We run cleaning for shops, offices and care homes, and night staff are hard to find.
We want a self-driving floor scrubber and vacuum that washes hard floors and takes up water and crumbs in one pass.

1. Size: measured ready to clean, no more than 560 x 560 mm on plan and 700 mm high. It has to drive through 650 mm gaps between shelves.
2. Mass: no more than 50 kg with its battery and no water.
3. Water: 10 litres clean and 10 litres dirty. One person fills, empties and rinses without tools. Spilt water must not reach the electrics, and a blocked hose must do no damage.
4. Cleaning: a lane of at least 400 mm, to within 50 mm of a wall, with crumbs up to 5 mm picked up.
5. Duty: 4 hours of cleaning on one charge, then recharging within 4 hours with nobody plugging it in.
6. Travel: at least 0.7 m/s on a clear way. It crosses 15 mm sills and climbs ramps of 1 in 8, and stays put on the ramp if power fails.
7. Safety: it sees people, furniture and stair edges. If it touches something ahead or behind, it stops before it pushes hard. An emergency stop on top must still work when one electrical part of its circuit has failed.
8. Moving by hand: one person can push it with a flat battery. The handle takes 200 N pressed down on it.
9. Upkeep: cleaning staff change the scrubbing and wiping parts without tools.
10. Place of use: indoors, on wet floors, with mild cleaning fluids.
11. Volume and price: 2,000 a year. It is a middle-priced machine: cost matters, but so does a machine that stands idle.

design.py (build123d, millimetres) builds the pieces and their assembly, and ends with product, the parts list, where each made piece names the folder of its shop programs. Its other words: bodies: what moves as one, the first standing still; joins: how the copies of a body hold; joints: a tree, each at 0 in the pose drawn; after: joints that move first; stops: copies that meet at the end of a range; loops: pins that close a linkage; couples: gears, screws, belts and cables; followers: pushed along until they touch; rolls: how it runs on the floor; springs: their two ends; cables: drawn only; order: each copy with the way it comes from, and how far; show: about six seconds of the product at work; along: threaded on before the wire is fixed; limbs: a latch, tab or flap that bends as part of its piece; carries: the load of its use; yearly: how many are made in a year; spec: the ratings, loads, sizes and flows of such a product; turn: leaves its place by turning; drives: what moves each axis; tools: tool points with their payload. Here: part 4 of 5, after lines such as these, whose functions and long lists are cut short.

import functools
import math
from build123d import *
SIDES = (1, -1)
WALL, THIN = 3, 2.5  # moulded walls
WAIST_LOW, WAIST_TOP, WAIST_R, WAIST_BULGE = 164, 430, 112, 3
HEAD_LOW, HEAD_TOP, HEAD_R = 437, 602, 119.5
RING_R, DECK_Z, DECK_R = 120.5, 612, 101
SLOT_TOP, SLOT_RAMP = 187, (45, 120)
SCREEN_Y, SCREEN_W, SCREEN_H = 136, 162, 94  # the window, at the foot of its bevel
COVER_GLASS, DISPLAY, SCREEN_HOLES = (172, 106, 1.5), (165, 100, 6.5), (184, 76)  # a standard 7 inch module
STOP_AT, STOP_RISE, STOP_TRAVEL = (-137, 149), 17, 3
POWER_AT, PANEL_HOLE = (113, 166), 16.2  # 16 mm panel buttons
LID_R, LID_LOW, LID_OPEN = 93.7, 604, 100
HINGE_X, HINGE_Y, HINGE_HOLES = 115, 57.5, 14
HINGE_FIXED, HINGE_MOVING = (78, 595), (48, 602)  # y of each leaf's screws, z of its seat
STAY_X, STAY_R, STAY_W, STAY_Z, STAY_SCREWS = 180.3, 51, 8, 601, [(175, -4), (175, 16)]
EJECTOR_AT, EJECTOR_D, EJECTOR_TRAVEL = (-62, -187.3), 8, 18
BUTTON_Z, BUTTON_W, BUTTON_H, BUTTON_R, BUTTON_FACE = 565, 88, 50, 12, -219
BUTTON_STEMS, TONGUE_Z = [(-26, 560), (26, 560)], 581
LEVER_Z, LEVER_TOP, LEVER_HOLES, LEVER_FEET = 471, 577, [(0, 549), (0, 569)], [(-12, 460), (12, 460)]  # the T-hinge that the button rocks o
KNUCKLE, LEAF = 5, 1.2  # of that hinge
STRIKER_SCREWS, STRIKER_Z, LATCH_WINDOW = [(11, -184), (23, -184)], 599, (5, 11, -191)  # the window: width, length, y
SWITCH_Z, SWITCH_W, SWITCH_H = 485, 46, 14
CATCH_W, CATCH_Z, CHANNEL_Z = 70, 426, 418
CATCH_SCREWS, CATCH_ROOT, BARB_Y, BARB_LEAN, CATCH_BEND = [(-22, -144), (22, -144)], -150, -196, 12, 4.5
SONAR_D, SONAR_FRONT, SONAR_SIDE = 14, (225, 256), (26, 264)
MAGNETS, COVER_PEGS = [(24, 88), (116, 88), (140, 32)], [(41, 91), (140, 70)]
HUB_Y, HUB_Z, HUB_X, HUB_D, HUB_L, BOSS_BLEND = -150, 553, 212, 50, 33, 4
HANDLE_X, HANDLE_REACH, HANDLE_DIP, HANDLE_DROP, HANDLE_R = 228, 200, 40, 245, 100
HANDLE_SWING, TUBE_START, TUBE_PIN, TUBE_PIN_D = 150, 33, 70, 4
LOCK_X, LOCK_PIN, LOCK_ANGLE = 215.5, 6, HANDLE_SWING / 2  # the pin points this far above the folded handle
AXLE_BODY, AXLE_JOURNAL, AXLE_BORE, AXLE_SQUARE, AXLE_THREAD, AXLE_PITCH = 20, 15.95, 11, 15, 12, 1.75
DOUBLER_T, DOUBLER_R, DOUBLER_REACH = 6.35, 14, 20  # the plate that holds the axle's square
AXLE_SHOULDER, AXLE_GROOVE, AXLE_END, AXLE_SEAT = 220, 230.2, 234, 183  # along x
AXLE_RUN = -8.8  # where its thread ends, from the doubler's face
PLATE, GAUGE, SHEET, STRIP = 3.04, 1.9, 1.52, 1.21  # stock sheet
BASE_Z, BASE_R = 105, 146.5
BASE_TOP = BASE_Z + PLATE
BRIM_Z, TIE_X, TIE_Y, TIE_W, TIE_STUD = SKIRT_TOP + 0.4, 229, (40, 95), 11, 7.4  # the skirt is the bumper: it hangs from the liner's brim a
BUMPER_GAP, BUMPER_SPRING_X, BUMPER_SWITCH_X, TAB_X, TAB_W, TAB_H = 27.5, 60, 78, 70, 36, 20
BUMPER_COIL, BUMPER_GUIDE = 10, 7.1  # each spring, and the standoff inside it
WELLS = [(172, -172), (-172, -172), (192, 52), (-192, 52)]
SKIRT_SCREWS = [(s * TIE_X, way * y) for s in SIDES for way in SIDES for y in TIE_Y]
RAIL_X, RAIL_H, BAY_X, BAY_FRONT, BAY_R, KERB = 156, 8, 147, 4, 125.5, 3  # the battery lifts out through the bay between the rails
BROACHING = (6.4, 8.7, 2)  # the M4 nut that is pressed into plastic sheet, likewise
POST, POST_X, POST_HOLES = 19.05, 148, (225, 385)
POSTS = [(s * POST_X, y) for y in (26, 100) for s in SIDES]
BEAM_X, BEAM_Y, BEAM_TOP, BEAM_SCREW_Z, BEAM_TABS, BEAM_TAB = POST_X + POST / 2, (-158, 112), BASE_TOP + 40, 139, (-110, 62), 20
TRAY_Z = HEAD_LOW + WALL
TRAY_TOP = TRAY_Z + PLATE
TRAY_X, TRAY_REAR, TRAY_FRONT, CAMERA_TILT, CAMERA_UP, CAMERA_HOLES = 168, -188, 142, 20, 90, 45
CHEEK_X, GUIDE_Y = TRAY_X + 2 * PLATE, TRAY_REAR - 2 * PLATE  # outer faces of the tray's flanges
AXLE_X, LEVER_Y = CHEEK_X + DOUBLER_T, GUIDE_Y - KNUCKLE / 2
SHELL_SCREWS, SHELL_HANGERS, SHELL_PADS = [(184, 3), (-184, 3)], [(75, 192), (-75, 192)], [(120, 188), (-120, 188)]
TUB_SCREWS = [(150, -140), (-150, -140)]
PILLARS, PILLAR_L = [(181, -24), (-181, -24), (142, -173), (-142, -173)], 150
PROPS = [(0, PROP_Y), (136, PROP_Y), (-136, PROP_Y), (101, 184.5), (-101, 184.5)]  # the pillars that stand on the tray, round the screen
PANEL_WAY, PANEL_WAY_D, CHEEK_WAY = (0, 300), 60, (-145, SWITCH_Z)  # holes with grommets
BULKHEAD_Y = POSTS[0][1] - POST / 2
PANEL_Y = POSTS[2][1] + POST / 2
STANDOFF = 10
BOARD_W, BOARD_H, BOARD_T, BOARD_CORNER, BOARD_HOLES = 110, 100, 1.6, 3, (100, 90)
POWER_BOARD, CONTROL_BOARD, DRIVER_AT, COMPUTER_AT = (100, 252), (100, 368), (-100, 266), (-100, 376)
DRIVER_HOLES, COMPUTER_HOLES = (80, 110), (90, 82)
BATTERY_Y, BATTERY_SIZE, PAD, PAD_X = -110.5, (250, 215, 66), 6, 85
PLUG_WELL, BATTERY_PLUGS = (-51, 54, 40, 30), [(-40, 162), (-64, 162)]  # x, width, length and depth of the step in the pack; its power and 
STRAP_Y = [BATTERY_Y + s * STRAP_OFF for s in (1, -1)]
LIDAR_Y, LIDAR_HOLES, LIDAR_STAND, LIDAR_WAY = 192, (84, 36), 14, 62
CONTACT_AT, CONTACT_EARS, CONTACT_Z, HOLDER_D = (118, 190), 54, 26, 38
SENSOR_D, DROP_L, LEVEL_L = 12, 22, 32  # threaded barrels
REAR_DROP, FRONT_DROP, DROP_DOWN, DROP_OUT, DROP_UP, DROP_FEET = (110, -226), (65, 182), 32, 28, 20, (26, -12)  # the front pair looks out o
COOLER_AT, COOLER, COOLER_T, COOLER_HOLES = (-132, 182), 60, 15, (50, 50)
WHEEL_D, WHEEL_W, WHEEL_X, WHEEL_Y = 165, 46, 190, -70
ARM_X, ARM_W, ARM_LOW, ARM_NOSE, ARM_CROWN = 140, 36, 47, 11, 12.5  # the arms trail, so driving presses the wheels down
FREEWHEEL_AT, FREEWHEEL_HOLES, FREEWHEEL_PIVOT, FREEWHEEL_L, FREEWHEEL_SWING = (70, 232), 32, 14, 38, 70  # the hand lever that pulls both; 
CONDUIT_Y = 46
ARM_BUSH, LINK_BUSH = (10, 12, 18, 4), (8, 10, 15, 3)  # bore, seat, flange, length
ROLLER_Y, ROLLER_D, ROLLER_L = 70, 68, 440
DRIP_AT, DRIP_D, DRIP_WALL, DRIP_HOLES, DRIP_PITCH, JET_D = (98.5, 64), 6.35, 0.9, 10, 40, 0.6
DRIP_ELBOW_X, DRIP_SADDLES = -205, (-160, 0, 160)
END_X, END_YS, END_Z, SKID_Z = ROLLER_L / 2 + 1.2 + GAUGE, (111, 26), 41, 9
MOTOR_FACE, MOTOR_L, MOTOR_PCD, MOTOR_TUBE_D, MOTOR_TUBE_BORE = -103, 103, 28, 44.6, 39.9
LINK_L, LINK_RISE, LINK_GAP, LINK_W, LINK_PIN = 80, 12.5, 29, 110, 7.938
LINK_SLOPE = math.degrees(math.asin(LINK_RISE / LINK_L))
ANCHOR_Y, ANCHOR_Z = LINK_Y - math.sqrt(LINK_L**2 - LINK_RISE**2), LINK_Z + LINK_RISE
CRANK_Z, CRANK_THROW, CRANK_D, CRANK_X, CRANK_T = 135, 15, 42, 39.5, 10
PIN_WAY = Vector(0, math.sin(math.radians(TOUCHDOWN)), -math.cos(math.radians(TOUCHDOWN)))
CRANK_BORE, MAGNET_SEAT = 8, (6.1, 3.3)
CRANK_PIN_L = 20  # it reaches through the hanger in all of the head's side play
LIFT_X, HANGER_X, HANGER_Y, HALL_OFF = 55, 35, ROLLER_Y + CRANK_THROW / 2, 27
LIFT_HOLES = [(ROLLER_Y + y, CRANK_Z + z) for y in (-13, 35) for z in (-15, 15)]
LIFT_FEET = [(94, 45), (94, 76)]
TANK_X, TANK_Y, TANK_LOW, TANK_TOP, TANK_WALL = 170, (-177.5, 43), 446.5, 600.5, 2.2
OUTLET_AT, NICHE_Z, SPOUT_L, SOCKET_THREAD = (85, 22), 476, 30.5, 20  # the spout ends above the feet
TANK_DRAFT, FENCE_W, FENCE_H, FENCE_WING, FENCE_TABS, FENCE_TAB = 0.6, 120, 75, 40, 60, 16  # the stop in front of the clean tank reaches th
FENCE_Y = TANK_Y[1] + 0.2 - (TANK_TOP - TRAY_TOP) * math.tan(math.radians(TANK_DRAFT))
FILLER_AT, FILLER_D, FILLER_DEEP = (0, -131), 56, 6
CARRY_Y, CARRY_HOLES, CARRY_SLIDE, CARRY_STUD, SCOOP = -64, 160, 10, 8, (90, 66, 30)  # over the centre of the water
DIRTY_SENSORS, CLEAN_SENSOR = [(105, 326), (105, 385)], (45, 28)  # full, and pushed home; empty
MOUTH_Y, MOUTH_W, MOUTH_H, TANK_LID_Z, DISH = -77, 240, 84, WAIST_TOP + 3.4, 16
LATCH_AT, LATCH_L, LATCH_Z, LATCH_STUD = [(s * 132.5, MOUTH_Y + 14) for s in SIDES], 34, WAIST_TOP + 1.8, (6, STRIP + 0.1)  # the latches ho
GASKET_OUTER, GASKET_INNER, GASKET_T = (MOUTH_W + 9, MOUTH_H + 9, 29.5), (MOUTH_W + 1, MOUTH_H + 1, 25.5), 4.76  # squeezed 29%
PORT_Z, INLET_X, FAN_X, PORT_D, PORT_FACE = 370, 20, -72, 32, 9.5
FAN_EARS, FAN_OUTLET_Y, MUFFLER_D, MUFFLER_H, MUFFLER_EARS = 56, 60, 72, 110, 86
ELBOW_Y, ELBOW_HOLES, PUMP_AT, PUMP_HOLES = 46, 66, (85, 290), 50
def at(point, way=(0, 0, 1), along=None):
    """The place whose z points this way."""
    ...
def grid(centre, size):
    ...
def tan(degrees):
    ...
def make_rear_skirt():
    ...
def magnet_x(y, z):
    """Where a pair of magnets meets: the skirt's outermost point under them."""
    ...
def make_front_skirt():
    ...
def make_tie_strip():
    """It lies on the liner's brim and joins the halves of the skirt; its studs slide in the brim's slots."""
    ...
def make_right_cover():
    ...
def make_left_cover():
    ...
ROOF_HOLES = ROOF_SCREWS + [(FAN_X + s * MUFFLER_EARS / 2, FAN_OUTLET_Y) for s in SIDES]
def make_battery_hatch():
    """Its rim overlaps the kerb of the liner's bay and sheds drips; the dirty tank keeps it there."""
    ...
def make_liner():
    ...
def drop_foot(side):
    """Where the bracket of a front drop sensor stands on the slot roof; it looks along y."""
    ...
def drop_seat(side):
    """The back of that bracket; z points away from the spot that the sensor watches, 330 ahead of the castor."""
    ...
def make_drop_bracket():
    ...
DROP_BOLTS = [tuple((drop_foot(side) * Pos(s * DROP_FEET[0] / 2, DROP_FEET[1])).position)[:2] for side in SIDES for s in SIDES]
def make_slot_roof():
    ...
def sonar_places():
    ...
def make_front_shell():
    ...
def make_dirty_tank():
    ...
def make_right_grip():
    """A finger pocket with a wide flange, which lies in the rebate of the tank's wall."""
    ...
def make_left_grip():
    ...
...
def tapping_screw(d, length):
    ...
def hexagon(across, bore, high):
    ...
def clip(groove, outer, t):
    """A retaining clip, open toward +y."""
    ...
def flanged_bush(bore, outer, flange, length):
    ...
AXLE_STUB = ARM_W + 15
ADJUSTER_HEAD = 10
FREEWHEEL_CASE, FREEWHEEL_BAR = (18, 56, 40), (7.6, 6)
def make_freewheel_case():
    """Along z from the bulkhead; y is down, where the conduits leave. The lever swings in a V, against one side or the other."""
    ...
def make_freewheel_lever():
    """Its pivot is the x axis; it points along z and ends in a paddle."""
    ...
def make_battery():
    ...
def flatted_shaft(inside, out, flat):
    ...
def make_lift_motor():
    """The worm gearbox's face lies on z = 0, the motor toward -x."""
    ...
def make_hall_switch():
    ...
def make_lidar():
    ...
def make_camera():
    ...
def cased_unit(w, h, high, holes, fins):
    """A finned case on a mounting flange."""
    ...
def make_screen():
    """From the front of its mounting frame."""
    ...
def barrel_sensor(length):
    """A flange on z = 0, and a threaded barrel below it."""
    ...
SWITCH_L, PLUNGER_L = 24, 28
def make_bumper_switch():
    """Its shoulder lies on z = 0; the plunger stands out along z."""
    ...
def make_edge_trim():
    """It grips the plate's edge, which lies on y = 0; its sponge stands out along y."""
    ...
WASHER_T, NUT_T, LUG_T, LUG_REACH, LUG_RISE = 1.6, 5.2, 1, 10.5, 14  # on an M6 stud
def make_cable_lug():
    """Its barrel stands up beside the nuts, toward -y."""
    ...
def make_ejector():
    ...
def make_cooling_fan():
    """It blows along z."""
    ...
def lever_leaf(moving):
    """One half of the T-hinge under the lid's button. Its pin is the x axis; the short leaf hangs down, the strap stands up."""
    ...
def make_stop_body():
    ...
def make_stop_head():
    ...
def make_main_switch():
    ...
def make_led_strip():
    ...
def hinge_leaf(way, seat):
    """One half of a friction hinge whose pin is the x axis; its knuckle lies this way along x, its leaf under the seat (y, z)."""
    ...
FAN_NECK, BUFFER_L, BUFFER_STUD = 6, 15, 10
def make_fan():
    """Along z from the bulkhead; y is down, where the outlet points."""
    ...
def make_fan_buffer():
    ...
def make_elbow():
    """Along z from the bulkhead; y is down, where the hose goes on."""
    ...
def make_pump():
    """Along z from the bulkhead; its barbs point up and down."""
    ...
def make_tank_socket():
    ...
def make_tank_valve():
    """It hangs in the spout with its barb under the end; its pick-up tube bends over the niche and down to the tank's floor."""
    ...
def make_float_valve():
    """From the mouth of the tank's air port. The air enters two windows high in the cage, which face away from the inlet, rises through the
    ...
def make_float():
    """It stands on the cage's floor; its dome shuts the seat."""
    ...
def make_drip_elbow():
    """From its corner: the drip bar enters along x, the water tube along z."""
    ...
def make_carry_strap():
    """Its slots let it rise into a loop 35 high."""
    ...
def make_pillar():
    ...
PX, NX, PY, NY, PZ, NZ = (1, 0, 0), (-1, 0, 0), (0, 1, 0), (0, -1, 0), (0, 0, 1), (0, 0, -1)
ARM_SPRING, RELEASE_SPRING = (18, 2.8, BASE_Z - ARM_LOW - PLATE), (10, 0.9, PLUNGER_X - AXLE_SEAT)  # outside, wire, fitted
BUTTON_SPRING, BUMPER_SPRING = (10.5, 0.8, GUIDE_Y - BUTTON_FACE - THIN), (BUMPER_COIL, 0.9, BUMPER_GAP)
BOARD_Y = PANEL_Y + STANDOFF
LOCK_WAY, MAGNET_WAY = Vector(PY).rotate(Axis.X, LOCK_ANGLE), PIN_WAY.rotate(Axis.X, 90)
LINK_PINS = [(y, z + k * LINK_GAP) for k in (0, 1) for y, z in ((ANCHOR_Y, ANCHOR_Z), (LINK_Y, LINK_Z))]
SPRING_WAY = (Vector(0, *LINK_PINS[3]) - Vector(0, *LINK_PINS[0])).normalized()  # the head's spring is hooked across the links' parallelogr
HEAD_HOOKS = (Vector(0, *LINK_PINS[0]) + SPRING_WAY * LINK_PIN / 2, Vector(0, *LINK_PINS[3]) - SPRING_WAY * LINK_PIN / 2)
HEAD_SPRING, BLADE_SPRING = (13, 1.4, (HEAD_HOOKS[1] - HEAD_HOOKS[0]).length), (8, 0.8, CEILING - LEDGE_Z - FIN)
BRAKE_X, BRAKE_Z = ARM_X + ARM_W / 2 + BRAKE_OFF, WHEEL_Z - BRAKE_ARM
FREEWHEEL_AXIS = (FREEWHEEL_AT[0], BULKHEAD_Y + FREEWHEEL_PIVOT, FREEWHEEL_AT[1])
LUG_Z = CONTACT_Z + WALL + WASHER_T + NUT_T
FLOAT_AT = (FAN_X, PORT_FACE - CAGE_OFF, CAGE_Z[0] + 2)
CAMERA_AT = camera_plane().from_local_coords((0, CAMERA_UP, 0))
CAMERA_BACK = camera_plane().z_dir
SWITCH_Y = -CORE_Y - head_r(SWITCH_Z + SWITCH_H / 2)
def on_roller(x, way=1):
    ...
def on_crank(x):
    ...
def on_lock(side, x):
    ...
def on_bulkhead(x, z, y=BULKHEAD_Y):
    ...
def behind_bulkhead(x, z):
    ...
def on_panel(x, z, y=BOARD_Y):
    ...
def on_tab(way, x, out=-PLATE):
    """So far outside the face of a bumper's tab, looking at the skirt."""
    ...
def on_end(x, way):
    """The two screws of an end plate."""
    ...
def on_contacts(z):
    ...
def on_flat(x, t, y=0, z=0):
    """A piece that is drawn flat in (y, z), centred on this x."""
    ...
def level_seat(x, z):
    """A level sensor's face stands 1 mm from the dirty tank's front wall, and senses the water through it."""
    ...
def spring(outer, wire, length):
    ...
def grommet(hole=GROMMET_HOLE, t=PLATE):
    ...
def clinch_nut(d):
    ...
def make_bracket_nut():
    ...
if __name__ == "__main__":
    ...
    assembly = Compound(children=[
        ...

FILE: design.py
        on_roller(END_X + BEARING_SEAT + BEARING_W) * sleeve(15, 5.3, 1),  # Plug washer-1
        on_roller(END_X + BEARING_SEAT + BEARING_W + 1) * tapping_screw(4.2, 13),  # Plug screw-1
        *[place * revolved([(0, -8), (2, -8), (2, 0), (4, 0), (4, 6), (8, 6), (8, 9.5), (0, 9.5)]) for place in on_end(END_X + WALL, 1)],  # Thumb screw
        Location((0, *DRIP_AT)) * make_drip_bar(),  # Drip bar-1
        Location((DRIP_ELBOW_X, *DRIP_AT)) * make_drip_elbow(),  # Drip elbow-1
        at((DRIP_X[1], *DRIP_AT), NX) * rod(5, 6),  # Drip plug-1
        *[Location((0, ANCHOR_Y, ANCHOR_Z + k * LINK_GAP), (-LINK_SLOPE, 180 - 180 * k, 0)) * make_head_link() for k in (0, 1)],  # Head link
        *[at((s * LINK_W / 2, y, z), (s, 0, 0)) * flanged_bush(*LINK_BUSH) for y, z in LINK_PINS for s in SIDES],  # Link bush
        *[at((0, y, z), PX) * make_link_pin() for y, z in LINK_PINS],  # Link pin
        *[at((s * HEAD_PIN[1] / 2, y, z), (s, 0, 0), (0, s, 0)) * clip(6, 12, 0.7) for y, z in LINK_PINS for s in SIDES],  # Link clip
        at(HEAD_HOOKS[0], SPRING_WAY) * spring(*HEAD_SPRING),  # Head spring-1
        Location() * make_lift_bracket(),  # Lift bracket-1
        at((LIFT_X, ROLLER_Y, CRANK_Z), NX, NY) * make_lift_motor(),  # Lift motor-1
        at((LIFT_X, ROLLER_Y, CRANK_Z), NX, -PIN_WAY) * flatted_shaft(30, 15, 12),  # Lift motor shaft-1
        *[at((LIFT_X - GAUGE, y, z), NX) * button_screw(4, 6) for y, z in LIFT_HOLES],  # Lift screw
        *[Location((x, y, BASE_TOP + GAUGE)) * button_screw(4, 8) for x, y in LIFT_FEET],  # Foot screw
        on_crank(CRANK_X) * make_crank(),  # Crank-1
        on_crank(CRANK_X + CRANK_T - CRANK_PIN_L) * Pos(CRANK_THROW, 0) * rod(6, CRANK_PIN_L),  # Crank pin-1
        on_crank(CRANK_X + CRANK_T / 2) * at((-15, 0, 0), NX) * revolved([(0, -12), (1.55, -12), (2, -11.5), (2, 0), (0, 0)]),  # Set screw-1
        on_crank(CRANK_X + CRANK_T / 2) * at((0, CRANK_D / 2 - MAGNET_SEAT[1], 0), PY) * rod(6, 3),  # Crank magnet-1
        *[at((LIFT_X, y, z), NX) * sleeve(4.2, 3, HALL_STAND) for y, z in HALL_STUDS],  # Switch standoff
        *[at((LIFT_X - HALL_STAND, y, z), NX, PY) * make_hall_switch() for y, z in HALL_AT],  # End switch
        *[at((LIFT_X - HALL_STAND - HALL_T, y, z), NX) * button_screw(3, 10) for y, z in HALL_STUDS],  # Switch screw
        *[Location((s * PAD_X, BATTERY_Y, BASE_TOP)) * make_battery_pad() for s in SIDES],  # Battery pad
        Location((0, BATTERY_Y, BASE_TOP + PAD)) * make_battery(),  # Battery-1
        *[Location((0, y, BASE_TOP), (0, 0, 180 * k)) * make_battery_strap() for k, y in enumerate(STRAP_Y)],  # Battery strap
        *[Location((x, y, BASE_TOP + STRIP)) * button_screw(5, 8) for x, y in STRAP_BOLTS],  # Strap screw
        *[place * make_contact_holder() for place in on_contacts(BASE_Z)],  # Contact holder
        *[place * make_charge_contact() for place in on_contacts(CONTACT_Z)],  # Charge contact
        *[place * sleeve(12, 6.4, WASHER_T) for place in on_contacts(CONTACT_Z + WALL)],  # Contact washer
        *[place * hexagon(10, 6, NUT_T) for z in (LUG_Z - NUT_T, LUG_Z + LUG_T + WASHER_T) for place in on_contacts(z)],  # Contact nut
        *[place * make_cable_lug() for place in on_contacts(LUG_Z)],  # Cable lug
        *[place * sleeve(11.8, 6.1, WASHER_T) for place in on_contacts(LUG_Z + LUG_T)],  # Lock washer
        *[at((x, y, BASE_Z - WALL), NZ) * button_screw(4, 8) for x, y in HOLDER_BOLTS],  # Holder screw
        *[drop_foot(s) * make_drop_bracket() for s in SIDES],  # Drop bracket
        *[at((x, y, SLOT_TOP), NZ) * make_bracket_nut() for x, y in DROP_BOLTS],  # Bracket nut
        *[Location((x, y, SLOT_TOP + WALL + SHEET)) * button_screw(4, 8) for x, y in DROP_BOLTS],  # Bracket screw
        *[place * barrel_sensor(DROP_L) for place in (*[Location((s * REAR_DROP[0], REAR_DROP[1], BASE_TOP)) for s in SIDES], *map(drop_seat, SIDES))],  # Drop sensor
        *[place * barrel_sensor(LEVEL_L) for place in (*[level_seat(x, z) for x, z in DIRTY_SENSORS], Location((*CLEAN_SENSOR, TRAY_TOP)))],  # Level sensor
        *[place * hexagon(18, SENSOR_D, 6) for place in (*[at((s * REAR_DROP[0], REAR_DROP[1], BASE_Z), NZ) for s in SIDES], *[drop_seat(s) * at((0, 0, -SHEET), NZ) for s in SIDES])],  # Sensor nut
        *[place * hexagon(18, SENSOR_D, 6) for place in (*[side(x, z) for side in (behind_bulkhead, on_bulkhead) for x, z in DIRTY_SENSORS], at((*CLEAN_SENSOR, HEAD_LOW), NZ))],  # Level nut
        *[on_tab(way, s * BUMPER_SPRING_X) * sleeve(BUMPER_GUIDE, 4, 16) for way, s in TABS],  # Bumper standoff
        *[on_tab(way, s * BUMPER_SPRING_X, 0) * spring(*BUMPER_SPRING) for way, s in TABS],  # Bumper spring
        *[on_tab(way, s * BUMPER_SWITCH_X) * make_bumper_switch() for way, s in TABS],  # Bumper switch
        *[on_tab(way, s * BUMPER_SWITCH_X, BUMPER_GAP - PLUNGER_L) * rod(4, PLUNGER_L) for way, s in TABS],  # Bumper plunger
        *[on_tab(way, s * BUMPER_SWITCH_X, 0) * hexagon(13, 8, 4) for way, s in TABS],  # Switch nut
        *[Location((0, way * PLATE_END[way], BASE_Z + PLATE / 2), (0, 0, 90 - 90 * way)) * make_edge_trim() for way in SIDES],  # Edge trim
        Location((0, LIDAR_Y, BASE_Z + LIDAR_STAND)) * make_lidar(),  # Lidar-1
        *[Location((x, y, BASE_Z + LIDAR_STAND + 3)) * button_screw(3, 8) for x, y in grid((0, LIDAR_Y), LIDAR_HOLES)],  # Lidar screw
        *[Location((x, y, BASE_TOP)) * make_post() for x, y in POSTS],  # Post
        *[at((x, y, z), way) * button_screw(6, 16) for z, way in ((BASE_Z, NZ), (TRAY_TOP, PZ)) for x, y in POSTS],  # Post screw
        *[at((math.copysign(BEAM_X + PLATE, x), y, BEAM_SCREW_Z), (x, 0, 0)) * button_screw(5, 12) for x, y in POSTS],  # Beam screw
        Location() * make_liner(),  # Liner-1
        *[Location((x, y, BASE_TOP + WALL)) * button_screw(5, 8) for x, y in WELLS],  # Liner screw
        Location((0, 0, SLOT_TOP + KERB)) * make_battery_hatch(),  # Battery hatch-1
        Location() * make_front_skirt(),  # Front skirt-1
        Location() * make_rear_skirt(),  # Rear skirt-1
        *[Location((s * TIE_X, 0, BRIM_Z + WALL)) * make_tie_strip() for s in SIDES],  # Tie strip
        *[Location((x, y, BRIM_Z + WALL + THIN)) * tapping_screw(3.5, 16) for x, y in SKIRT_SCREWS],  # Skirt screw
        Location() * make_right_cover(),  # Right cover-1
        Location() * make_left_cover(),  # Left cover-1
        *[at((s * (magnet_x(y, z) + out), y, z), (s, 0, 0)) * rod(10, 3) for out in (-3, 0.1) for s in SIDES for y, z in MAGNETS],  # Magnet
        Location((0, 0, SLOT_TOP)) * make_slot_roof(),  # Slot roof-1
        Location((*COOLER_AT, SLOT_TOP + WALL)) * make_cooling_fan(),  # Cooling fan-1
        *[at((x, y, SLOT_TOP), NZ) * tapping_screw(5, 10) for x, y in grid(COOLER_AT, COOLER_HOLES)],  # Fan screw
        Location((FAN_X, FAN_OUTLET_Y, SLOT_TOP + WALL)) * make_muffler(),  # Muffler-1
        Location((FAN_X, FAN_OUTLET_Y, SLOT_TOP + WALL)) * sleeve(63, 40, 107),  # Muffler foam-1
        *[Location((x, y, SLOT_TOP + WALL * (1 + k // 2))) * tapping_screw(3.5, 13) for k, (x, y) in enumerate(ROOF_HOLES)],  # Roof screw
        at((0, BULKHEAD_Y, 0), NY, PX) * make_bulkhead(),  # Bulkhead-1
        *[place * make_port_gasket() for place in (behind_bulkhead(INLET_X, PORT_Z), behind_bulkhead(FAN_X, PORT_Z), on_bulkhead(FAN_X, PORT_Z))],  # Port gasket
        on_bulkhead(FAN_X, PORT_Z) * make_fan(),  # Suction fan-1
        *[on_bulkhead(x, z) * make_fan_buffer() for x, z in FAN_HOLES],  # Fan buffer
        *[behind_bulkhead(x, z) * button_screw(4, 5) for x, z in FAN_HOLES],  # Buffer screw
        on_bulkhead(INLET_X, PORT_Z) * make_elbow(),  # Hose elbow-1
        on_bulkhead(*PUMP_AT) * make_pump(),  # Water pump-1
        on_bulkhead(*FREEWHEEL_AT) * make_freewheel_case(),  # Freewheel case-1
        Location(FREEWHEEL_AXIS, (90 - FREEWHEEL_SWING / 2, 0, 0)) * make_freewheel_lever(),  # Freewheel lever-1
        *[behind_bulkhead(x, z) * button_screw(4, 6) for x, z in ELBOW_BOLTS + PUMP_BOLTS + FREEWHEEL_BOLTS],  # Unit screw
        *[behind_bulkhead(x, z) * button_screw(5, 12) for x, _ in POSTS[:2] for z in POST_HOLES],  # Bulkhead screw
        at((0, PANEL_Y + SHEET, 0), NY, PX) * make_board_panel(),  # Board panel-1
        on_panel(*PANEL_WAY, PANEL_Y) * grommet(PANEL_WAY_D, SHEET),  # Panel grommet-1
        *[on_panel(x, z, PANEL_Y + SHEET) * button_screw(5, 12) for x, _ in POSTS[2:] for z in POST_HOLES],  # Panel screw
        *[on_panel(x, z, PANEL_Y) * sleeve(4.2, 3, STANDOFF) for x, z in PANEL_STUDS],  # Panel standoff
        on_panel(*POWER_BOARD) * make_power_board(),  # Power board-1
        on_panel(*CONTROL_BOARD) * make_control_board(),  # Control board-1
        on_panel(*DRIVER_AT) * cased_unit(97, 100, 31, DRIVER_HOLES, 11),  # Wheel driver-1
        on_panel(*COMPUTER_AT) * cased_unit(110, 72, 30, COMPUTER_HOLES, 12),  # Computer-1
        *[on_panel(x, z, BOARD_Y + (BOARD_T, 2)[k // 8]) * button_screw(3, 8) for k, (x, z) in enumerate(PANEL_STUDS)],  # Board screw
        Location() * make_head_shell(),  # Head shell-1
        *[at((x, y, TRAY_Z), NZ) * make_post_seal() for x, y in POSTS],  # Post seal
        Location() * make_window(),  # Window-1
        Location() * make_tray(),  # Tray-1
        at((0, FENCE_Y, TRAY_TOP), (0, 1, -tan(TANK_DRAFT)), NX) * make_tank_stop(),  # Tank stop-1
        *[on_flat(s * (CHEEK_X + DOUBLER_T / 2), DOUBLER_T, HUB_Y, HUB_Z) * make_axle_doubler() for s in SIDES],  # Axle doubler
        *[at((x, y, HEAD_LOW), NZ) * button_screw(4, 8) for x, y in TUB_SCREWS + PILLARS],  # Head screw
        *[at((x, y, HEAD_LOW), NZ) * sleeve(9, 4.1, 1) for x, y in PROPS],  # Sealing washer
        *[at((x, y, HEAD_LOW - 1), NZ) * button_screw(4, 12) for x, y in PROPS],  # Pillar screw
        at(CAMERA_AT, -CAMERA_BACK, PX) * make_camera(),  # Depth camera-1
        *[at(CAMERA_AT + CAMERA_BACK * PLATE + Vector(s * CAMERA_HOLES / 2, 0, 0), CAMERA_BACK) * button_screw(3, 8) for s in SIDES],  # Camera screw
        Location((*OUTLET_AT, TRAY_TOP)) * make_tank_socket(),  # Tank socket-1
        at((*OUTLET_AT, HEAD_LOW), NZ) * hexagon(26, SOCKET_THREAD, 6),  # Socket nut-1
        at((0, SWITCH_Y, SWITCH_Z), NY, PX) * make_main_switch(),  # Main switch-1
        Location() * make_front_shell(),  # Front shell-1
        *[at((x, y, WAIST_TOP - WALL), NZ) * button_screw(4, 16) for x, y in SHELL_SCREWS],  # Shell screw
        *[at((x, y, HEAD_LOW), NZ) * sleeve(8, 4.3, HEAD_LOW - WAIST_TOP + WALL) for x, y in SHELL_HANGERS],  # Hanger spacer
        *[at((x, y, WAIST_TOP - WALL), NZ) * sleeve(12, 4.3, 1) for x, y in SHELL_HANGERS],  # Hanger washer
        *[at((x, y, WAIST_TOP - WALL - 1), NZ) * button_screw(4, 20) for x, y in SHELL_HANGERS],  # Hanger screw
        *[place * Pos(0, 0, -20.5) * rod(SONAR_D - 0.1, 22) for place in sonar_places()[:2]],  # Front sonar
        *[place * Pos(0, 0, -20.5) * rod(SONAR_D - 0.1, 22) for place in sonar_places()[2:]],  # Side sonar
        on_panel(0, BUTTON_Z, BUTTON_FACE) * make_lid_button(),  # Lid button-1
        *[on_panel(x, z, BUTTON_FACE + THIN) * spring(*BUTTON_SPRING) for x, z in BUTTON_STEMS],  # Button spring
        *[on_panel(x, z, GUIDE_Y + PLATE) * sleeve(12, 4.3, 1) for x, z in BUTTON_STEMS],  # Button washer
        *[on_panel(x, z, GUIDE_Y + PLATE + 1) * tapping_screw(3.5, 9.5) for x, z in BUTTON_STEMS],  # Button screw
        Location((0, LEVER_Y, LEVER_Z)) * lever_leaf(False),  # Lever foot-1
        Location((0, LEVER_Y, LEVER_Z)) * lever_leaf(True),  # Lever strap-1
        *[on_panel(x, z, GUIDE_Y + PLATE) * clinch_nut(4) for x, z in LEVER_FEET],  # Lever nut
        *[at((x, GUIDE_Y - LEAF, z), NY) * button_screw(4, 8) for x, z in LEVER_FEET],  # Lever screw
        *[on_panel(x, z, GUIDE_Y - KNUCKLE + LEAF) * tapping_screw(3.5, 9.5) for x, z in LEVER_HOLES],  # Rocker screw
        *[on_lock(s, AXLE_X) * make_handle_axle() for s in SIDES],  # Handle axle
        *[hub_place(s, CHEEK_X - PLATE - 6) * hexagon(18, AXLE_THREAD, 6) for s in SIDES],  # Axle nut
        *[hub_place(s, AXLE_SEAT) * spring(*RELEASE_SPRING) for s in SIDES],  # Release spring
        *[on_lock(s, PLUNGER_X) * make_release_plunger() for s in SIDES],  # Release plunger
        *[on_lock(s, LOCK_X) * at((-AXLE_BODY / 2, 0, 0), PX) * rod(LOCK_PIN, 30) for s in SIDES],  # Lock pin
        *[hub_place(s) * make_hub() for s in SIDES],  # Hub
        *[hub_place(s, AXLE_GROOVE) * clip(15.2, 21.6, 1) for s in SIDES],  # Hub circlip
        *[hub_place(s) * make_release_button() for s in SIDES],  # Release button
        Location((0, HUB_Y, HUB_Z)) * make_handle_tube(),  # Handle tube-1
        Location((0, HUB_Y, HUB_Z)) * make_handle_sleeve(),  # Handle sleeve-1
        *[at((s * HANDLE_X - 13, HUB_Y + TUBE_PIN, HUB_Z), PX) * sleeve(TUBE_PIN_D, 2.4, 26) for s in SIDES],  # Tube pin
        Location() * make_clean_tank(),  # Clean tank-1
        Location() * make_tank_top(),  # Tank top-1
        Location((*OUTLET_AT, NICHE_Z + TANK_WALL)) * make_tank_valve(),  # Tank valve-1
        Location((*FILLER_AT, TANK_TOP + TANK_WALL - FILLER_DEEP)) * make_filler_cap(),  # Filler cap-1
        Location((0, CARRY_Y, CARRY_Z)) * make_carry_strap(),  # Carry strap-1
        *[Location((s * CARRY_HOLES / 2, CARRY_Y, CARRY_Z + CARRY_HIGH)) * sleeve(15, 5.3, 1) for s in SIDES],  # Carry washer
        *[Location((s * CARRY_HOLES / 2, CARRY_Y, CARRY_Z + CARRY_HIGH + 1)) * tapping_screw(4.2, 13) for s in SIDES],  # Carry screw

        Location() * make_deck(),  # Deck-1
        Location() * make_light_ring(),  # Light ring-1
        Location() * make_led_strip(),  # LED strip-1
        Location((0, SCREEN_Y, SCREEN_Z)) * make_screen(),  # Screen-1
        *[at((x, y, SCREEN_Z - 1), NZ) * tapping_screw(2.9, 9.5) for x, y in grid((0, SCREEN_Y), SCREEN_HOLES)],  # Screen screw
        Location((*EJECTOR_AT, LID_LOW)) * make_ejector(),  # Ejector-1
        at((*EJECTOR_AT, LID_LOW), NZ) * rod(4.5, 24.5),  # Ejector pin-1
        Location((*STOP_AT, DECK_Z)) * make_stop_body(),  # Stop button-1
        Location((*STOP_AT, DECK_Z)) * make_stop_head(),  # Stop head-1
        Location((*POWER_AT, DECK_Z)) * revolved([(0, -24), (7, -24), (7, -11), (8, -11), (8, 0), (9.5, 0), (9, 1.2), (6.5, 1.2), (6.5, 0.8), (0, 0.8)]),  # Start button-1
        *[Location((x, y, DECK_Z - WALL - 4)) * sleeve(20, 16, 4) for x, y in (STOP_AT, POWER_AT)],  # Panel nut
        *[at(place, NZ) * revolved([(2, 0), (2.5, 0), (2.5, -6), (2, -6)]) for place in (*PILLAR_TOPS, *[(x, y, HEAD_LOW) for x, y in SHELL_SCREWS])],  # Insert
        *[Location((x, y, top - PILLAR_L)) * make_pillar() for x, y, top in PILLAR_TOPS],  # Pillar
        Location() * make_lid(),  # Lid-1
        *[Location((s * HINGE_X, HINGE_Y, LID_LOW)) * hinge_leaf(1, HINGE_FIXED) for s in SIDES],  # Hinge fixed leaf
        *[Location((s * HINGE_X, HINGE_Y, LID_LOW)) * hinge_leaf(-1, HINGE_MOVING) for s in SIDES],  # Hinge moving leaf
        *[at((s * HINGE_X + i * HINGE_HOLES / 2, y, z - 2), NZ) * tapping_screw(2.9, 9.5) for y, z in (HINGE_FIXED, HINGE_MOVING) for s in SIDES for i in SIDES],  # Hinge screw
        Location() * make_striker(),  # Striker-1
        *[at((x, y, STRIKER_Z - SHEET), NZ) * tapping_screw(2.9, 9.5) for x, y in STRIKER_SCREWS],  # Striker screw
        Location() * make_right_stay(),  # Right stay-1
        Location() * make_left_stay(),  # Left stay-1
        *[at((s * x, y, STAY_Z - SHEET), NZ) * tapping_screw(2.9, 9.5) for s in SIDES for x, y in STAY_SCREWS],  # Stay screw
        Location() * make_dirty_tank(),  # Dirty tank-1
        Location() * make_tank_floor(),  # Tank floor-1
        Location() * make_right_grip(),  # Right grip-1
        Location() * make_left_grip(),  # Left grip-1
        Location((FAN_X, PORT_FACE, PORT_Z)) * make_float_valve(),  # Float valve-1
        Location(FLOAT_AT) * make_float(),  # Float-1
        Location((0, MOUTH_Y, TANK_LID_Z)) * make_tank_lid(),  # Tank lid-1
        Location((0, MOUTH_Y, TANK_LID_Z - GASKET_T)) * make_lid_gasket(),  # Lid gasket-1
        Location() * make_tank_catch(),  # Tank catch-1
        *[Location((x, y, CATCH_Z + THIN)) * tapping_screw(3.5, 19) for x, y in CATCH_SCREWS],  # Catch screw
        *[Location((x, y, LATCH_Z)) * make_tank_latch() for x, y in LATCH_AT],  # Tank latch
        *[Location((x, y, LATCH_Z + LATCH_STUD[1])) * sleeve(9, 3.2, 0.8) for x, y in LATCH_AT],  # Latch washer
        *[Location((x, y, LATCH_Z + LATCH_STUD[1] + 0.8)) * tapping_screw(2.9, 9.5) for x, y in LATCH_AT],  # Latch screw
    ])


# ================================================================ Product
WHITE, BLACK, ORANGE, GREY = "#e9e9e6 plastic", "#141416 plastic", "#f0741e plastic", "#55585c plastic"
STAINLESS, GALVANISED = "stainless steel 304", "galvanised steel DX51D"
HUB_MOTOR = "brushless hub motor 165 mm, 24 V 150 W, 5 N m, 6 N m spring-applied brake with release lever, Hall sensors and encoder, polyurethane tyre"
CASTOR = "plate castor that swivels, wheel 75 x 25 polyurethane, 100 high, holes 61.5 x 51.5, 75 kg"
ROLLER_MOTOR = "brushless planetary gear motor 36 mm, 24 V 75 W, 14:1, 500 rpm, 1.2 N m, built-in driver, lip seal"
LIFT_MOTOR = "DC motor 5840-31ZY with self-locking worm gearbox, 24 V 10 rpm, 3.5 N m, shaft 8 mm"
STOP = "emergency stop button 16 mm, 29 mm low head, twist release, 2 NC"
HINGE, LEVER = "friction hinge 0.3 N m, barrel 8 mm", "light T-hinge 100 mm, stainless"
BUMPER_SWITCH, EJECTOR = "sealed plunger switch M8 x 0.75, 1 NC, 1 mm to trip, 13 mm travel, 4 N", "spring ejector 8 x 40, stroke 18 mm, 5.5 to 8.5 N"
FREEWHEEL = "over-centre hand lever for two Bowden cables, panel mounting, 3 mm pull"
FLOAT_VALVE = "snorkel float shut-off with cage and foam filter, 32 mm push-in spigot with two O-rings"
SLIM = "sealed thin section ball bearing 6709-2RS, 45 x 55 x 6, stainless"


def made(name, material, finish, **more):
    return {name: {"folder": name.lower().replace(" ", "_"), "material": material, "finish": finish, **more}}


def unit(name, material, finish, grams, *threads, **more):
    return {"bought": name, "material": material, "finish": finish, "grams": grams, **({"threads": list(threads)} if threads else {}), **more}


def thread(male, d, start, end, pitch=None):
    return {"male": male, "d": d, "pitch": pitch or {3: 0.5, 4: 0.7, 5: 0.8, 6: 1, 12: 1.75}[d], "from": list(start), "to": list(end)}


def taps(d, places, start, end):
    return [thread(False, d, (x, y, start), (x, y, end)) for x, y in places]


def standard(table, **more):
    return {name: {"bought": size, **more} for size, names in table.items() for name in names.split(", ")}


def n(name, *numbers):
    """The copies of a piece: n("Post", 4) are the first four, n("Post", 2, 3) the second to the third."""
    return [f"{name}-{k}" for k in (range(1, numbers[0] + 1) if len(numbers) == 1 else range(numbers[0], numbers[1] + 1))]


def put(copies, way=None, travel=40, **more):
    return {"put": [copies] if isinstance(copies, str) else copies, **({"from": list(way), "travel": travel} if way else {}), **more}


def group(name, *steps):
    return {"group": name, "steps": list(steps)}


def joined(how, *pairs):
    return [[a, b, how] for many, b in pairs for a in ([many] if isinstance(many, str) else many)]


def hinge(name, on, moves, point, axis=PX, **more):
    return {"name": name, "type": "hinge", "on": on, "moves": moves, "at": list(point), "axis": list(axis), **more}


def slide(name, point, axis, travel, **more):
    return {"name": name, "type": "slide", "on": "frame", "moves": name, "at": list(point), "axis": list(axis), "range": [0, travel], **more}


def stop(joint, value, a, b):
    return {"joint": joint, "at": value, "between": [a, b]}


def cable(d, *corners, finish="black rubber", to="frame", moving=1):
    """A cable along these corners, each rounded to over three diameters; its last points lie on the body that it goes to."""
    corners, through = [Vector(p) for p in corners], []
    ways = [(b - a).normalized() for a, b in zip(corners, corners[1:])]
    for corner, before, after in zip(corners[1:], ways, ways[1:]):
        back = 3.3 * d * tan(before.get_angle(after) / 2)
        through += [(corner - before * back, before), (corner + after * back, after)]
    through = [(corners[0], ways[0]), *through, (corners[-1], ways[-1])]
    return {"d": d, "finish": finish, "through": [[to if k >= len(through) - moving else "frame", [round(v, 1) for v in p], [round(v, 3) for v in way]] for k, (p, way) in enumerate(through)]}


HANDS = list(zip(SIDES, ("right", "left"), (1, 2)))
BUMPER_SWITCHES = [(way, s, f"{end} {hand} bumper switch", f"Bumper plunger-{first + k}", f"{end.title()} skirt-1") for way, end, first in ((1, "front", 0), (-1, "rear", 2)) for s, hand, k in HANDS]
LID_BUTTON = ["Lid button-1", "Lever strap-1", *n("Rocker screw", 2), *n("Button washer", 2), *n("Button screw", 2)]
EDGE_X, LEAD_Y, PLUG_Y = POWER_BOARD[0] - BOARD_W / 2, BOARD_Y + 7, BOARD_Y + 10  # the boards' terminals face the harness; their plugs face forward
TERMINALS = dict(zip(("charge", "battery", "wheels", "roller", "fan"), (POWER_BOARD[1] + z for z in (-33.5, -17.5, 0, 16.5, 32))))
POWER_PLUGS = {name: (POWER_BOARD[0] + x, POWER_BOARD[1] + 42) for name, x in zip(("control", "computer", "stop", "main"), (-26, -6, 12, 30))}
CONTROL_PLUGS = {name: (CONTROL_BOARD[0] + x, CONTROL_BOARD[1] + z) for z, names in ((-42, ("power", "lift", "ends", "pump")), (-28, ("drops", "sonars", "wheels", "speeds")), (42, ("service", "link", "start", "ring")))
                 for name, x in zip(names, (-28, -6, 14, 32))}
CONTROL_PLUGS.update({name: (CONTROL_BOARD[0] + 44, CONTROL_BOARD[1] + 9 * k - 6) for k, name in enumerate(("bumper", "tanks", "battery", "cooler"))})
CAMERA_PLUG = CAMERA_AT - CAMERA_BACK * 11


def terminal(name, x):
    return [(EDGE_X, LEAD_Y, TERMINALS[name]), (x, LEAD_Y, TERMINALS[name])]


def plug(place, y):
    return [(place[0], PLUG_Y, place[1]), (place[0], y, place[1])]


def battery_plug(k):
    return BATTERY_PLUGS[k][0], BATTERY_Y + BATTERY_SIZE[1] / 2 - PLUG_WELL[2] + 6, BATTERY_PLUGS[k][1]


def to_lug(side):
    x, y = side * CONTACT_AT[0], CONTACT_AT[1]
    return [(x, y, BASE_Z - 10), (x, y - LUG_REACH, LUG_Z + LUG_RISE + 14), (x, y - LUG_REACH, LUG_Z + LUG_RISE)]


def switch_lead(way, side, off=0):
    """The last two corners of a lead to the back of a bumper switch."""
    return [on_tab(way, side * BUMPER_SWITCH_X + off, -PLATE - SWITCH_L - back).position for back in (12, 0)]


def pair(*corners, apart=2.5):
    """Two single wires side by side."""
    return [cable(1.6, *[(x + s * apart / 2, y, z) for x, y, z in corners], finish=finish) for s, finish in zip(SIDES, ("red rubber", "black rubber"))]


def brake_cable(side, hand, *way):
    """A Bowden cable from the freewheel lever, along this way and down through the base plate to the wheel arm: its conduit, and the wire in it, which goes on to the brake."""
    x, (_, y, z) = FREEWHEEL_AT[0] + 3 * side, FREEWHEEL_AXIS
    conduit = cable(5, (x, CONDUIT_Y, z - FREEWHEEL_CASE[1] / 2), (x, CONDUIT_Y, way[0][2]), *way, (side * BRAKE_LEAD[0], BRAKE_LEAD[1], BRAKE_Z), (side * AXLE_LEAD[0], WHEEL_Y, BRAKE_Z),
                    (side * (ARM_X - ARM_W / 2 - ADJUSTER_HEAD), WHEEL_Y, BRAKE_Z), to="axle", moving=3)
    nipples = ["freewheel", [x, y + 2.5, z], [0, 0.6, -0.8]], [f"{hand} brake", [side * BRAKE_X, WHEEL_Y, BRAKE_Z], [side, 0, 0]]
    return [conduit, {"d": 1.5, "finish": "stainless steel", "through": [nipples[0], *conduit["through"], nipples[1]]}]


def arm_steps(side, k):
    return [put(f"Arm bush-{2 * k - 1}", PX, 10), put(f"Arm bush-{2 * k}", NX, 10), put(f"Axle spacer-{k}", PZ),
            put([f"Hub motor stator-{k}", f"Hub motor rotor-{k}", f"Tyre-{k}", f"Brake lever-{k}"], (side, 0, 0), 70), put(f"Wheel nut-{k}", (-side, 0, 0), 20),
            put(f"Cable adjuster-{k}", (-side, 0, 0), 15), put(f"Adjuster nut-{k}", (side, 0, 0), 10)]


def hub_steps(side, hand, k):
    out = (side, 0, 0)
    return [group(f"{hand} axle", put(f"Handle axle-{k}"), put(f"Release spring-{k}", out, 60), put(f"Release plunger-{k}", out), put(f"Lock pin-{k}", LOCK_WAY)),
            put(f"@{hand} axle", out, 70), put(f"Axle nut-{k}", (-side, 0, 0), 20), put(f"Hub-{k}", out, 45), put(f"Hub circlip-{k}", out, 25), put(f"Release button-{k}", out, 20)]


product = {
    "name": "Commercial floor scrubber and vacuum robot",
    "yearly": 2000,
    "pieces": {
        **made("Front skirt", "PC-ABS", WHITE), **made("Rear skirt", "PC-ABS", WHITE), **made("Right cover", "ABS", WHITE), **made("Left cover", "ABS", WHITE),
        **made("Liner", "ABS", BLACK), **made("Battery hatch", "ABS", BLACK), **made("Slot roof", "ABS", BLACK), **made("Front shell", "ABS", WHITE), **made("Head shell", "ABS", WHITE),
        **made("Window", "acrylic", "#0a0a0e plastic"), **made("Light ring", "acrylic", "#a9a4ff plastic"), **made("Deck", "ABS", WHITE), **made("Lid", "ABS", WHITE),
        **made("Lid button", "ABS", ORANGE), **made("Striker", STAINLESS, "stainless steel"), **made("Right stay", STAINLESS, "stainless steel"), **made("Left stay", STAINLESS, "stainless steel"),
        **made("Tie strip", "acetal (POM)", BLACK), **made("Bumper spring", STAINLESS, "stainless steel"), **made("Drop bracket", GALVANISED, "zinc steel"),
        **made("Button spring", STAINLESS, "stainless steel"), **made("Release spring", STAINLESS, "stainless steel"), **made("Arm spring", "spring steel", "zinc steel"),
        **made("Dirty tank", "ABS", WHITE), **made("Tank floor", "ABS", WHITE), **made("Right grip", "ABS", WHITE), **made("Left grip", "ABS", WHITE),
        **made("Tank lid", "ABS", GREY), **made("Lid gasket", "foam", "#26262a foam"), **made("Tank catch", "acetal (POM)", WHITE), **made("Tank latch", STAINLESS, "stainless steel"),
        **made("Post seal", "foam", "#26262a foam"), **made("Tank stop", "structural steel S355", "zinc steel"),
        **made("Clean tank", "PP", "#bcd7ea plastic"), **made("Tank top", "PP", "#bcd7ea plastic"), **made("Filler cap", "TPE", "#2f6fb5 plastic"),
        **made("Hub", "zinc", "#e9e9e6 paint"), **made("Release button", "ABS", ORANGE), **made("Release plunger", "stainless steel 303", "stainless steel"),
        **made("Handle axle", "stainless steel 303", "stainless steel", threads=[thread(True, AXLE_THREAD, (0, 0, -18), (0, 0, AXLE_RUN), AXLE_PITCH)]), **made("Handle tube", "aluminium 6061-T6", "aluminium"),
        **made("Base plate", "structural steel S355", "zinc steel"), **made("Arm bracket", "mild steel S235", "zinc steel"), **made("Link bracket", "mild steel S235", "zinc steel"),
        **made("Side beam", "structural steel S355", "zinc steel"), **made("Axle doubler", "structural steel S355", "zinc steel"), **made("Cross bar", "mild steel S235", "zinc steel"),
        **made("Wheel arm", "mild steel S235", "zinc steel"), **made("Axle spacer", STAINLESS, "stainless steel"), **made("Bump pad", "rubber NR", "black rubber"),
        **made("Arm pin", "stainless steel 303", "stainless steel"), **made("Link pin", "stainless steel 303", "stainless steel"),
        **made("Post", "aluminium 6061-T6", "aluminium"), **made("Tray", "structural steel S355", "zinc steel"), **made("Bulkhead", GALVANISED, "zinc steel"), **made("Board panel", GALVANISED, "zinc steel"),
        **made("Battery strap", GALVANISED, "zinc steel"), **made("Battery pad", "rubber EPDM", "black rubber"), **made("Port gasket", "foam", "#26262a foam"), **made("Muffler", "PP", BLACK),
        **made("Contact holder", "PA6-GF30", BLACK), **made("Charge contact", "brass C360", "nickel", threads=[thread(True, 6, (0, 0, 2), (0, 0, CONTACT_STUD))]),
        **made("Power board", "FR4", "green"), **made("Control board", "FR4", "green"),
        **made("Head carrier", STAINLESS, "stainless steel"), **made("Head link", STAINLESS, "stainless steel"), **made("Hood", "ABS", GREY), **made("Nozzle", "ABS", GREY), **made("Scraper", STAINLESS, "stainless steel"),
        **made("Squeegee", "TPE", "#b5452a plastic"), **made("Blade holder", "aluminium 6063-T6", "aluminium"),
        **made("Blade spring", STAINLESS, "stainless steel"), **made("Head spring", STAINLESS, "stainless steel"),
        **made("Drip bar", STAINLESS, "stainless steel"), **made("Motor tube", "aluminium A380", "black paint"), **made("Idle cap", "PP-GF30", ORANGE),
        **made("Roller core", "ABS", GREY), **made("Drive cup", "PA6-GF30", BLACK), **made("Idle plug", "PP-GF30", BLACK), **made("Core dog", "ABS", GREY),
        **made("Lift bracket", GALVANISED, "zinc steel"), **made("Crank", "aluminium 6061-T6", "aluminium"),
        # Machine screws, the set screw and the axles' nuts go in with medium thread locker. Screws that pass through ABS, which it cracks, have a dry nylon patch instead.
        **standard({"ISO7380 M6x16": "Post screw, Castor screw", "ISO7380 M5x8": "Liner screw, Strap screw", "ISO7380 M5x12": "Bulkhead screw, Panel screw, Beam screw", "ISO7380 M4x5": "Buffer screw",
                    "ISO7380 M4x6": "Lift screw, Unit screw", "ISO7380 M4x8": "Foot screw, Holder screw, Head screw, Bracket screw, Lever screw", "ISO7380 M4x12": "Pillar screw", "ISO7380 M4x16": "Shell screw", "ISO7380 M4x20": "Hanger screw", "ISO7380 M3x10": "Switch screw",
                    "ISO7380 M3x8": "Lidar screw, Board screw, Camera screw", "TAPPING 2.9x9.5": "Hinge screw, Striker screw, Stay screw, Screen screw", "TAPPING 3.5x9.5": "Button screw, Rocker screw",
                    "TAPPING 3.5x13": "Roof screw", "TAPPING 3.5x16": "Skirt screw", "ISO7040 M12": "Wheel nut", "ISO4035 M12": "Axle nut", "ISO4035 M12x1": "Sensor nut, Level nut", "ISO4035 M8x0.75": "Switch nut",
                    "ISO4032 M6": "Adjuster nut", "ISO7089 M6": "Castor washer", "ISO4026 M4x12": "Set screw", f"ISO2338 6x{CRANK_PIN_L}": "Crank pin", "DIN6799 8": "Arm clip",
                    "CLINCH M6": "Castor nut", "CLINCH M5": "Plate nut", "CLINCH M4": "Clinch nut, Lever nut", "INSERT M4x6": "Insert", "STANDOFF M3x14": "Lidar standoff", "STANDOFF M3x10": "Panel standoff",
                    "STANDOFF M3x6": "Switch standoff", "STANDOFF M4x16": "Bumper standoff", "STANDOFF M6x20": "Spring seat", "MAGNET 10x3": "Magnet", "MAGNET 6x3": "Crank magnet"}),
        **standard({"ISO7380 M4x8": "End screw", "ISO7380 M3x8": "Cup screw, Motor screw", "TAPPING 3.5x9.5": "Hood screw", "TAPPING 3.5x19": "Catch screw", "TAPPING 2.9x9.5": "Latch screw",
                    "TAPPING 4.2x13": "Carry screw, Plug screw", "DIN6799 6": "Link clip", "BEARING 6001": "Bearing outer ring, Bearing inner ring"},
                   material=STAINLESS, finish="stainless steel"),  # where it is wet; the bearing is a sealed one
        **standard({"CLINCH M4": "End nut"}, material="stainless steel 420", finish="stainless steel"),  # hardened, to clinch in stainless sheet
        **standard({"ISO4032 M6": "Contact nut", "ISO7089 M6": "Contact washer"}, material="brass", finish="brass"),
        "Lock washer": unit("spring lock washer DIN 127 B M6, 11.8 x 1.6, stainless", STAINLESS, "stainless steel", 0.8),
        "Cable lug": unit("ring terminal M6 for 4 mm2, bent 90 degrees, tinned copper", "copper", "tin", 2),
        "Edge trim": unit("edge trim for 3 mm sheet, steel-cored, with a 4 mm sponge bulb, 90 long", "rubber EPDM", "black rubber", 5),
        "Freewheel case": unit(FREEWHEEL, "PA6-GF30", BLACK, 70, *taps(4, [(s * FREEWHEEL_HOLES / 2, 0) for s in SIDES], 0, 6)), "Freewheel lever": unit(FREEWHEEL, "zinc alloy", "#f0741e paint", 14),
        "Cable adjuster": unit("Bowden cable adjuster M6 x 12, for 5 mm conduit", "brass", "nickel", 8, thread(True, 6, (0, 0, -1), (0, 0, -12))),
        **dict.fromkeys(("Cup washer", "Latch washer"), unit("large washer ISO7093 M3, 9 x 0.8, stainless", STAINLESS, "stainless steel", 0.4)),
        **dict.fromkeys(("Plug washer", "Carry washer"), unit("large washer ISO7093 M5, 15 x 1, stainless", STAINLESS, "stainless steel", 1.2)),
        "Sealing washer": unit("bonded sealing washer M4, 9 x 1, stainless with EPDM", "steel", "stainless steel", 0.4),
        **dict.fromkeys(("Button washer", "Hanger washer"), unit("large washer ISO7093 M4, 12 x 1, zinc steel", "steel", "zinc steel", 0.8)),
        "Hanger spacer": unit("aluminium round spacer M4 x 10, plain, outside 8", "aluminium", "aluminium", 1),
        "Slim outer ring": unit(SLIM, STAINLESS, "stainless steel", 14), "Slim inner ring": unit(SLIM, STAINLESS, "stainless steel", 12),
        "Motor seal": unit("multi-hole sealing insert for an M50 cable gland, 41.4 x 6, NBR", "rubber", "black rubber", 8), "Hose cuff": unit("push-on cuff for 32 mm suction hose", "rubber", "black rubber", 11),
        "Bumper switch": unit(BUMPER_SWITCH, "brass", "nickel", 18, thread(True, 8, (0, 0, 0.5), (0, 0, 12), 0.75)), "Bumper plunger": unit(BUMPER_SWITCH, STAINLESS, "stainless steel", 2.5),
        "Ejector": unit(EJECTOR, "brass", "nickel", 9), "Ejector pin": unit(EJECTOR, "acetal (POM)", WHITE, 0.5),
        "Bracket nut": unit("broaching nut M4 for plastic sheet", "mild steel S235", "zinc steel", 1, thread(False, 4, (0, 0, -1.5), (0, 0, BROACHING[2]))),
        "Lever foot": unit(LEVER, STAINLESS, "stainless steel", 9), "Lever strap": unit(LEVER, STAINLESS, "stainless steel", 17),
        "Cooling fan": unit("axial fan 60 x 60 x 15, 24 V 2 W, 27 m3/h", "PBT", BLACK, 45),
        "Fan screw": unit("self-tapping fan screw 5 x 10", "steel", "zinc steel", 1.9, thread(True, 5, (0, 0, 0), (0, 0, -10), -1.6)),
        "Lock pin": unit("hardened dowel pin 6 m6 x 30, steel, ISO 8734", "hardened steel", "steel", 6.6), "Castor spacer": unit("aluminium round spacer M6 x 5, plain, outside 12", "aluminium", "aluminium", 1.1),
        "Hub motor stator": unit(HUB_MOTOR, "steel", "copper", 1850, thread(True, 12, (0, 0, -AXLE_STUB), (0, 0, 2 - ARM_W))),
        "Hub motor rotor": unit(HUB_MOTOR, "aluminium", "dark grey paint", 1050), "Tyre": unit(HUB_MOTOR, "polyurethane", "grey rubber", 350), "Brake lever": unit(HUB_MOTOR, "steel", "zinc steel", 12),
        "Castor plate": unit(CASTOR, "zinc steel", "zinc steel", 153), "Castor fork": unit(CASTOR, "zinc steel", "zinc steel", 194), "Castor wheel": unit(CASTOR, "polyurethane", "grey rubber", 87),
        "Arm bush": unit("flanged polymer bush 10 x 12 x 4", "acetal (POM)", GREY, 0.4), "Link bush": unit("flanged polymer bush 8 x 10 x 3", "acetal (POM)", GREY, 0.3),
        "Spring guide": unit("shoulder screw ISO 7379, 8 x 50, M6", "steel", "black steel", 27, thread(True, 6, (0, 0, 0), (0, 0, 11))),
        "Roller motor": unit(ROLLER_MOTOR, "steel", "steel", 520, *taps(3, grid((0, 0), (MOTOR_PCD / 2**0.5,) * 2), 0, -7)),
        "Roller motor shaft": unit(ROLLER_MOTOR, STAINLESS, "stainless steel", 12, *taps(3, [(0, 0)], CUP_SEAT + CUP_L, CUP_SEAT + CUP_L - 9)),
        "Roller pile": unit("microfibre roller sleeve 58 x 68 x 440", "felt", "#5f8fc4 felt", 90),
        "Thumb screw": unit("knurled thumb screw M4 x 8, with collar, head 16 x 9.5, stainless", STAINLESS, "stainless steel", 8, thread(True, 4, (0, 0, 0), (0, 0, -8))),
        "Drip elbow": unit("push-in elbow for 1/4 inch and 6 mm tube, 17 mm insertion", "acetal (POM)", BLACK, 5), "Drip plug": unit("tube end plug 5 mm", "silicone", "black rubber", 0.1),
        "Lift motor": unit(LIFT_MOTOR, "zinc alloy", "zinc alloy", 390, *taps(4, grid((-11, 0), (48, 30)), 0, -6)), "Lift motor shaft": unit(LIFT_MOTOR, "steel", "steel", 19),
        "End switch": unit("Hall proximity switch 5 V, block 9 x 20 x 5", "PBT", BLACK, 3),
        "Battery": unit("lithium iron phosphate battery pack 25.6 V 30 Ah, with protection board, thermistor and fuel gauge on CAN", "ABS", "#23406e plastic", 6800),
        "Level sensor": unit("capacitive level sensor 24 V, NPN, M12 x 1 barrel", "PBT", BLACK, 16, thread(True, SENSOR_D, (0, 0, -LEVEL_L), (0, 0, -1), 1)),
        "Drop sensor": unit("time-of-flight drop sensor 5 V, 1 m, 10 ms, M12 x 1 barrel", "brass", "nickel", 14, thread(True, SENSOR_D, (0, 0, -DROP_L), (0, 0, -1), 1)), "Lidar": unit("2D lidar 5 V 2 W, 25 m", "PC", BLACK, 170),
        "Front sonar": unit("ultrasonic sensor 5 V, 14 mm, in a rubber sleeve", "ABS", "#3a3c3e plastic", 6), "Side sonar": unit("ultrasonic sensor 5 V, 14 mm, in a rubber sleeve, white", "ABS", WHITE, 6),
        "Depth camera": unit("time-of-flight depth camera, USB 5 V 3 W", "aluminium", "dark grey paint", 75, *taps(3, [(s * CAMERA_HOLES / 2, 0) for s in SIDES], 0, 6)),
        "Suction fan": unit("brushless bypass suction blower 24 V 200 W, 20 kPa, built-in driver", "PA6-GF30", BLACK, 850,
                            *taps(4, [(x - FAN_X, PORT_Z - z) for x, z in FAN_HOLES], BUFFER_L, BUFFER_L + BUFFER_STUD)),
        "Fan buffer": unit("anti-vibration bobbin 15 x 15, M4 stud and M4 socket", "rubber", "black rubber", 7,
                           thread(True, 4, (0, 0, BUFFER_L), (0, 0, BUFFER_L + BUFFER_STUD)), thread(False, 4, (0, 0, 0), (0, 0, 4))),
        "Muffler foam": unit("acoustic foam tube 63 x 40 x 107", "foam", "#3a3a3a foam", 6),
        "Hose elbow": unit("flanged hose elbow 32 mm, with face O-ring and brass inserts", "PA6-GF30", BLACK, 45, *taps(4, [(s * ELBOW_HOLES / 2, 0) for s in SIDES], 0, 6)),
        "Water pump": unit("peristaltic pump 24 V 5 W, 20 to 200 mL/min", "PA6", WHITE, 130, *taps(4, [(s * PUMP_HOLES / 2, 0) for s in SIDES], 0, 6)),
        "Tank socket": unit("blind-mate tank socket 14 mm, M20 x 1.5, with guide cone, O-ring, opening pin and barb", "acetal (POM)", WHITE, 14, thread(True, SOCKET_THREAD, (0, 0, -22), (0, 0, -1), 1.5)),
        "Socket nut": unit("plastic lock nut M20 x 1.5", "PA6", GREY, 2, thread(False, SOCKET_THREAD, (0, 0, 0), (0, 0, 6), 1.5)), "Tank valve": unit("poppet valve cartridge 9 mm with pick-up tube and strainer", "acetal (POM)", WHITE, 5),
        "Float valve": unit(FLOAT_VALVE, "ABS", BLACK, 65), "Float": unit(FLOAT_VALVE, "PP", WHITE, 24), "Carry strap": unit("sliding strap handle 206 x 22, steel cored", "PVC", GREY, 35),
        "Wheel driver": unit("dual hub motor servo driver 24 V, 2 x 15 A, CAN, two brake outputs", "aluminium", "black paint", 380),
        "Computer": unit("fanless navigation computer 9 to 36 V 15 W, LTE and Wi-Fi", "aluminium", "aluminium", 330),
        "Screen": unit("7 inch touch display with cover glass, foam seal and mounting frame, 5 V 3 W", "glass", "#0b1450 plastic", 230), "LED strip": unit("LED strip 24 V 8 W, 8 mm, self-adhesive", "silicone", "#c8c4ff plastic", 25),
        "Stop button": unit(STOP, "PA6", WHITE, 9, thread(True, 16, (0, 0, -11), (0, 0, -0.5), 1)), "Stop head": unit(STOP, "PA6", "#d8281e plastic", 6),
        "Start button": unit("flush panel push button 16 mm, 1 NO", "PA6", WHITE, 7, thread(True, 16, (0, 0, -11), (0, 0, -0.5), 1)),
        "Panel nut": unit("panel nut M16 x 1", "PA6", GREY, 1.5, thread(False, 16, (0, 0, 0), (0, 0, 4), 1)), "Main switch": unit("oval snap-in rocker switch 46 x 14, 24 V 6 A", "PA6", WHITE, 7),
        "Pillar": unit("hexagon standoff M4 x 150, male-female, aluminium", "aluminium", "aluminium", 17, thread(False, 4, (0, 0, 0), (0, 0, 10)), thread(True, 4, (0, 0, PILLAR_L), (0, 0, PILLAR_L + 5.5))),
        "Hinge fixed leaf": unit(HINGE, "steel", "nickel", 10), "Hinge moving leaf": unit(HINGE, "steel", "nickel", 7),
        "Hub circlip": unit("shaft circlip DIN 471 16 x 1, groove 15.2 x 1.1", "spring steel", "black steel", 0.8, flexible=True), "Tube pin": unit("spring pin ISO 8752 4 x 26, stainless", STAINLESS, "stainless steel", 1.5),
        "Grommet": unit("quick-fit grommet, 14 mm hole, 3 mm panel, 9 mm bore", "rubber", "black rubber", 1.2), "Panel grommet": unit("quick-fit grommet, 60 mm hole, 1.5 mm panel, 55 mm bore", "rubber", "black rubber", 4),
        "Handle sleeve": unit("foam grip tube 19 x 27, NBR", "foam", "#74777b foam", 45),
    },
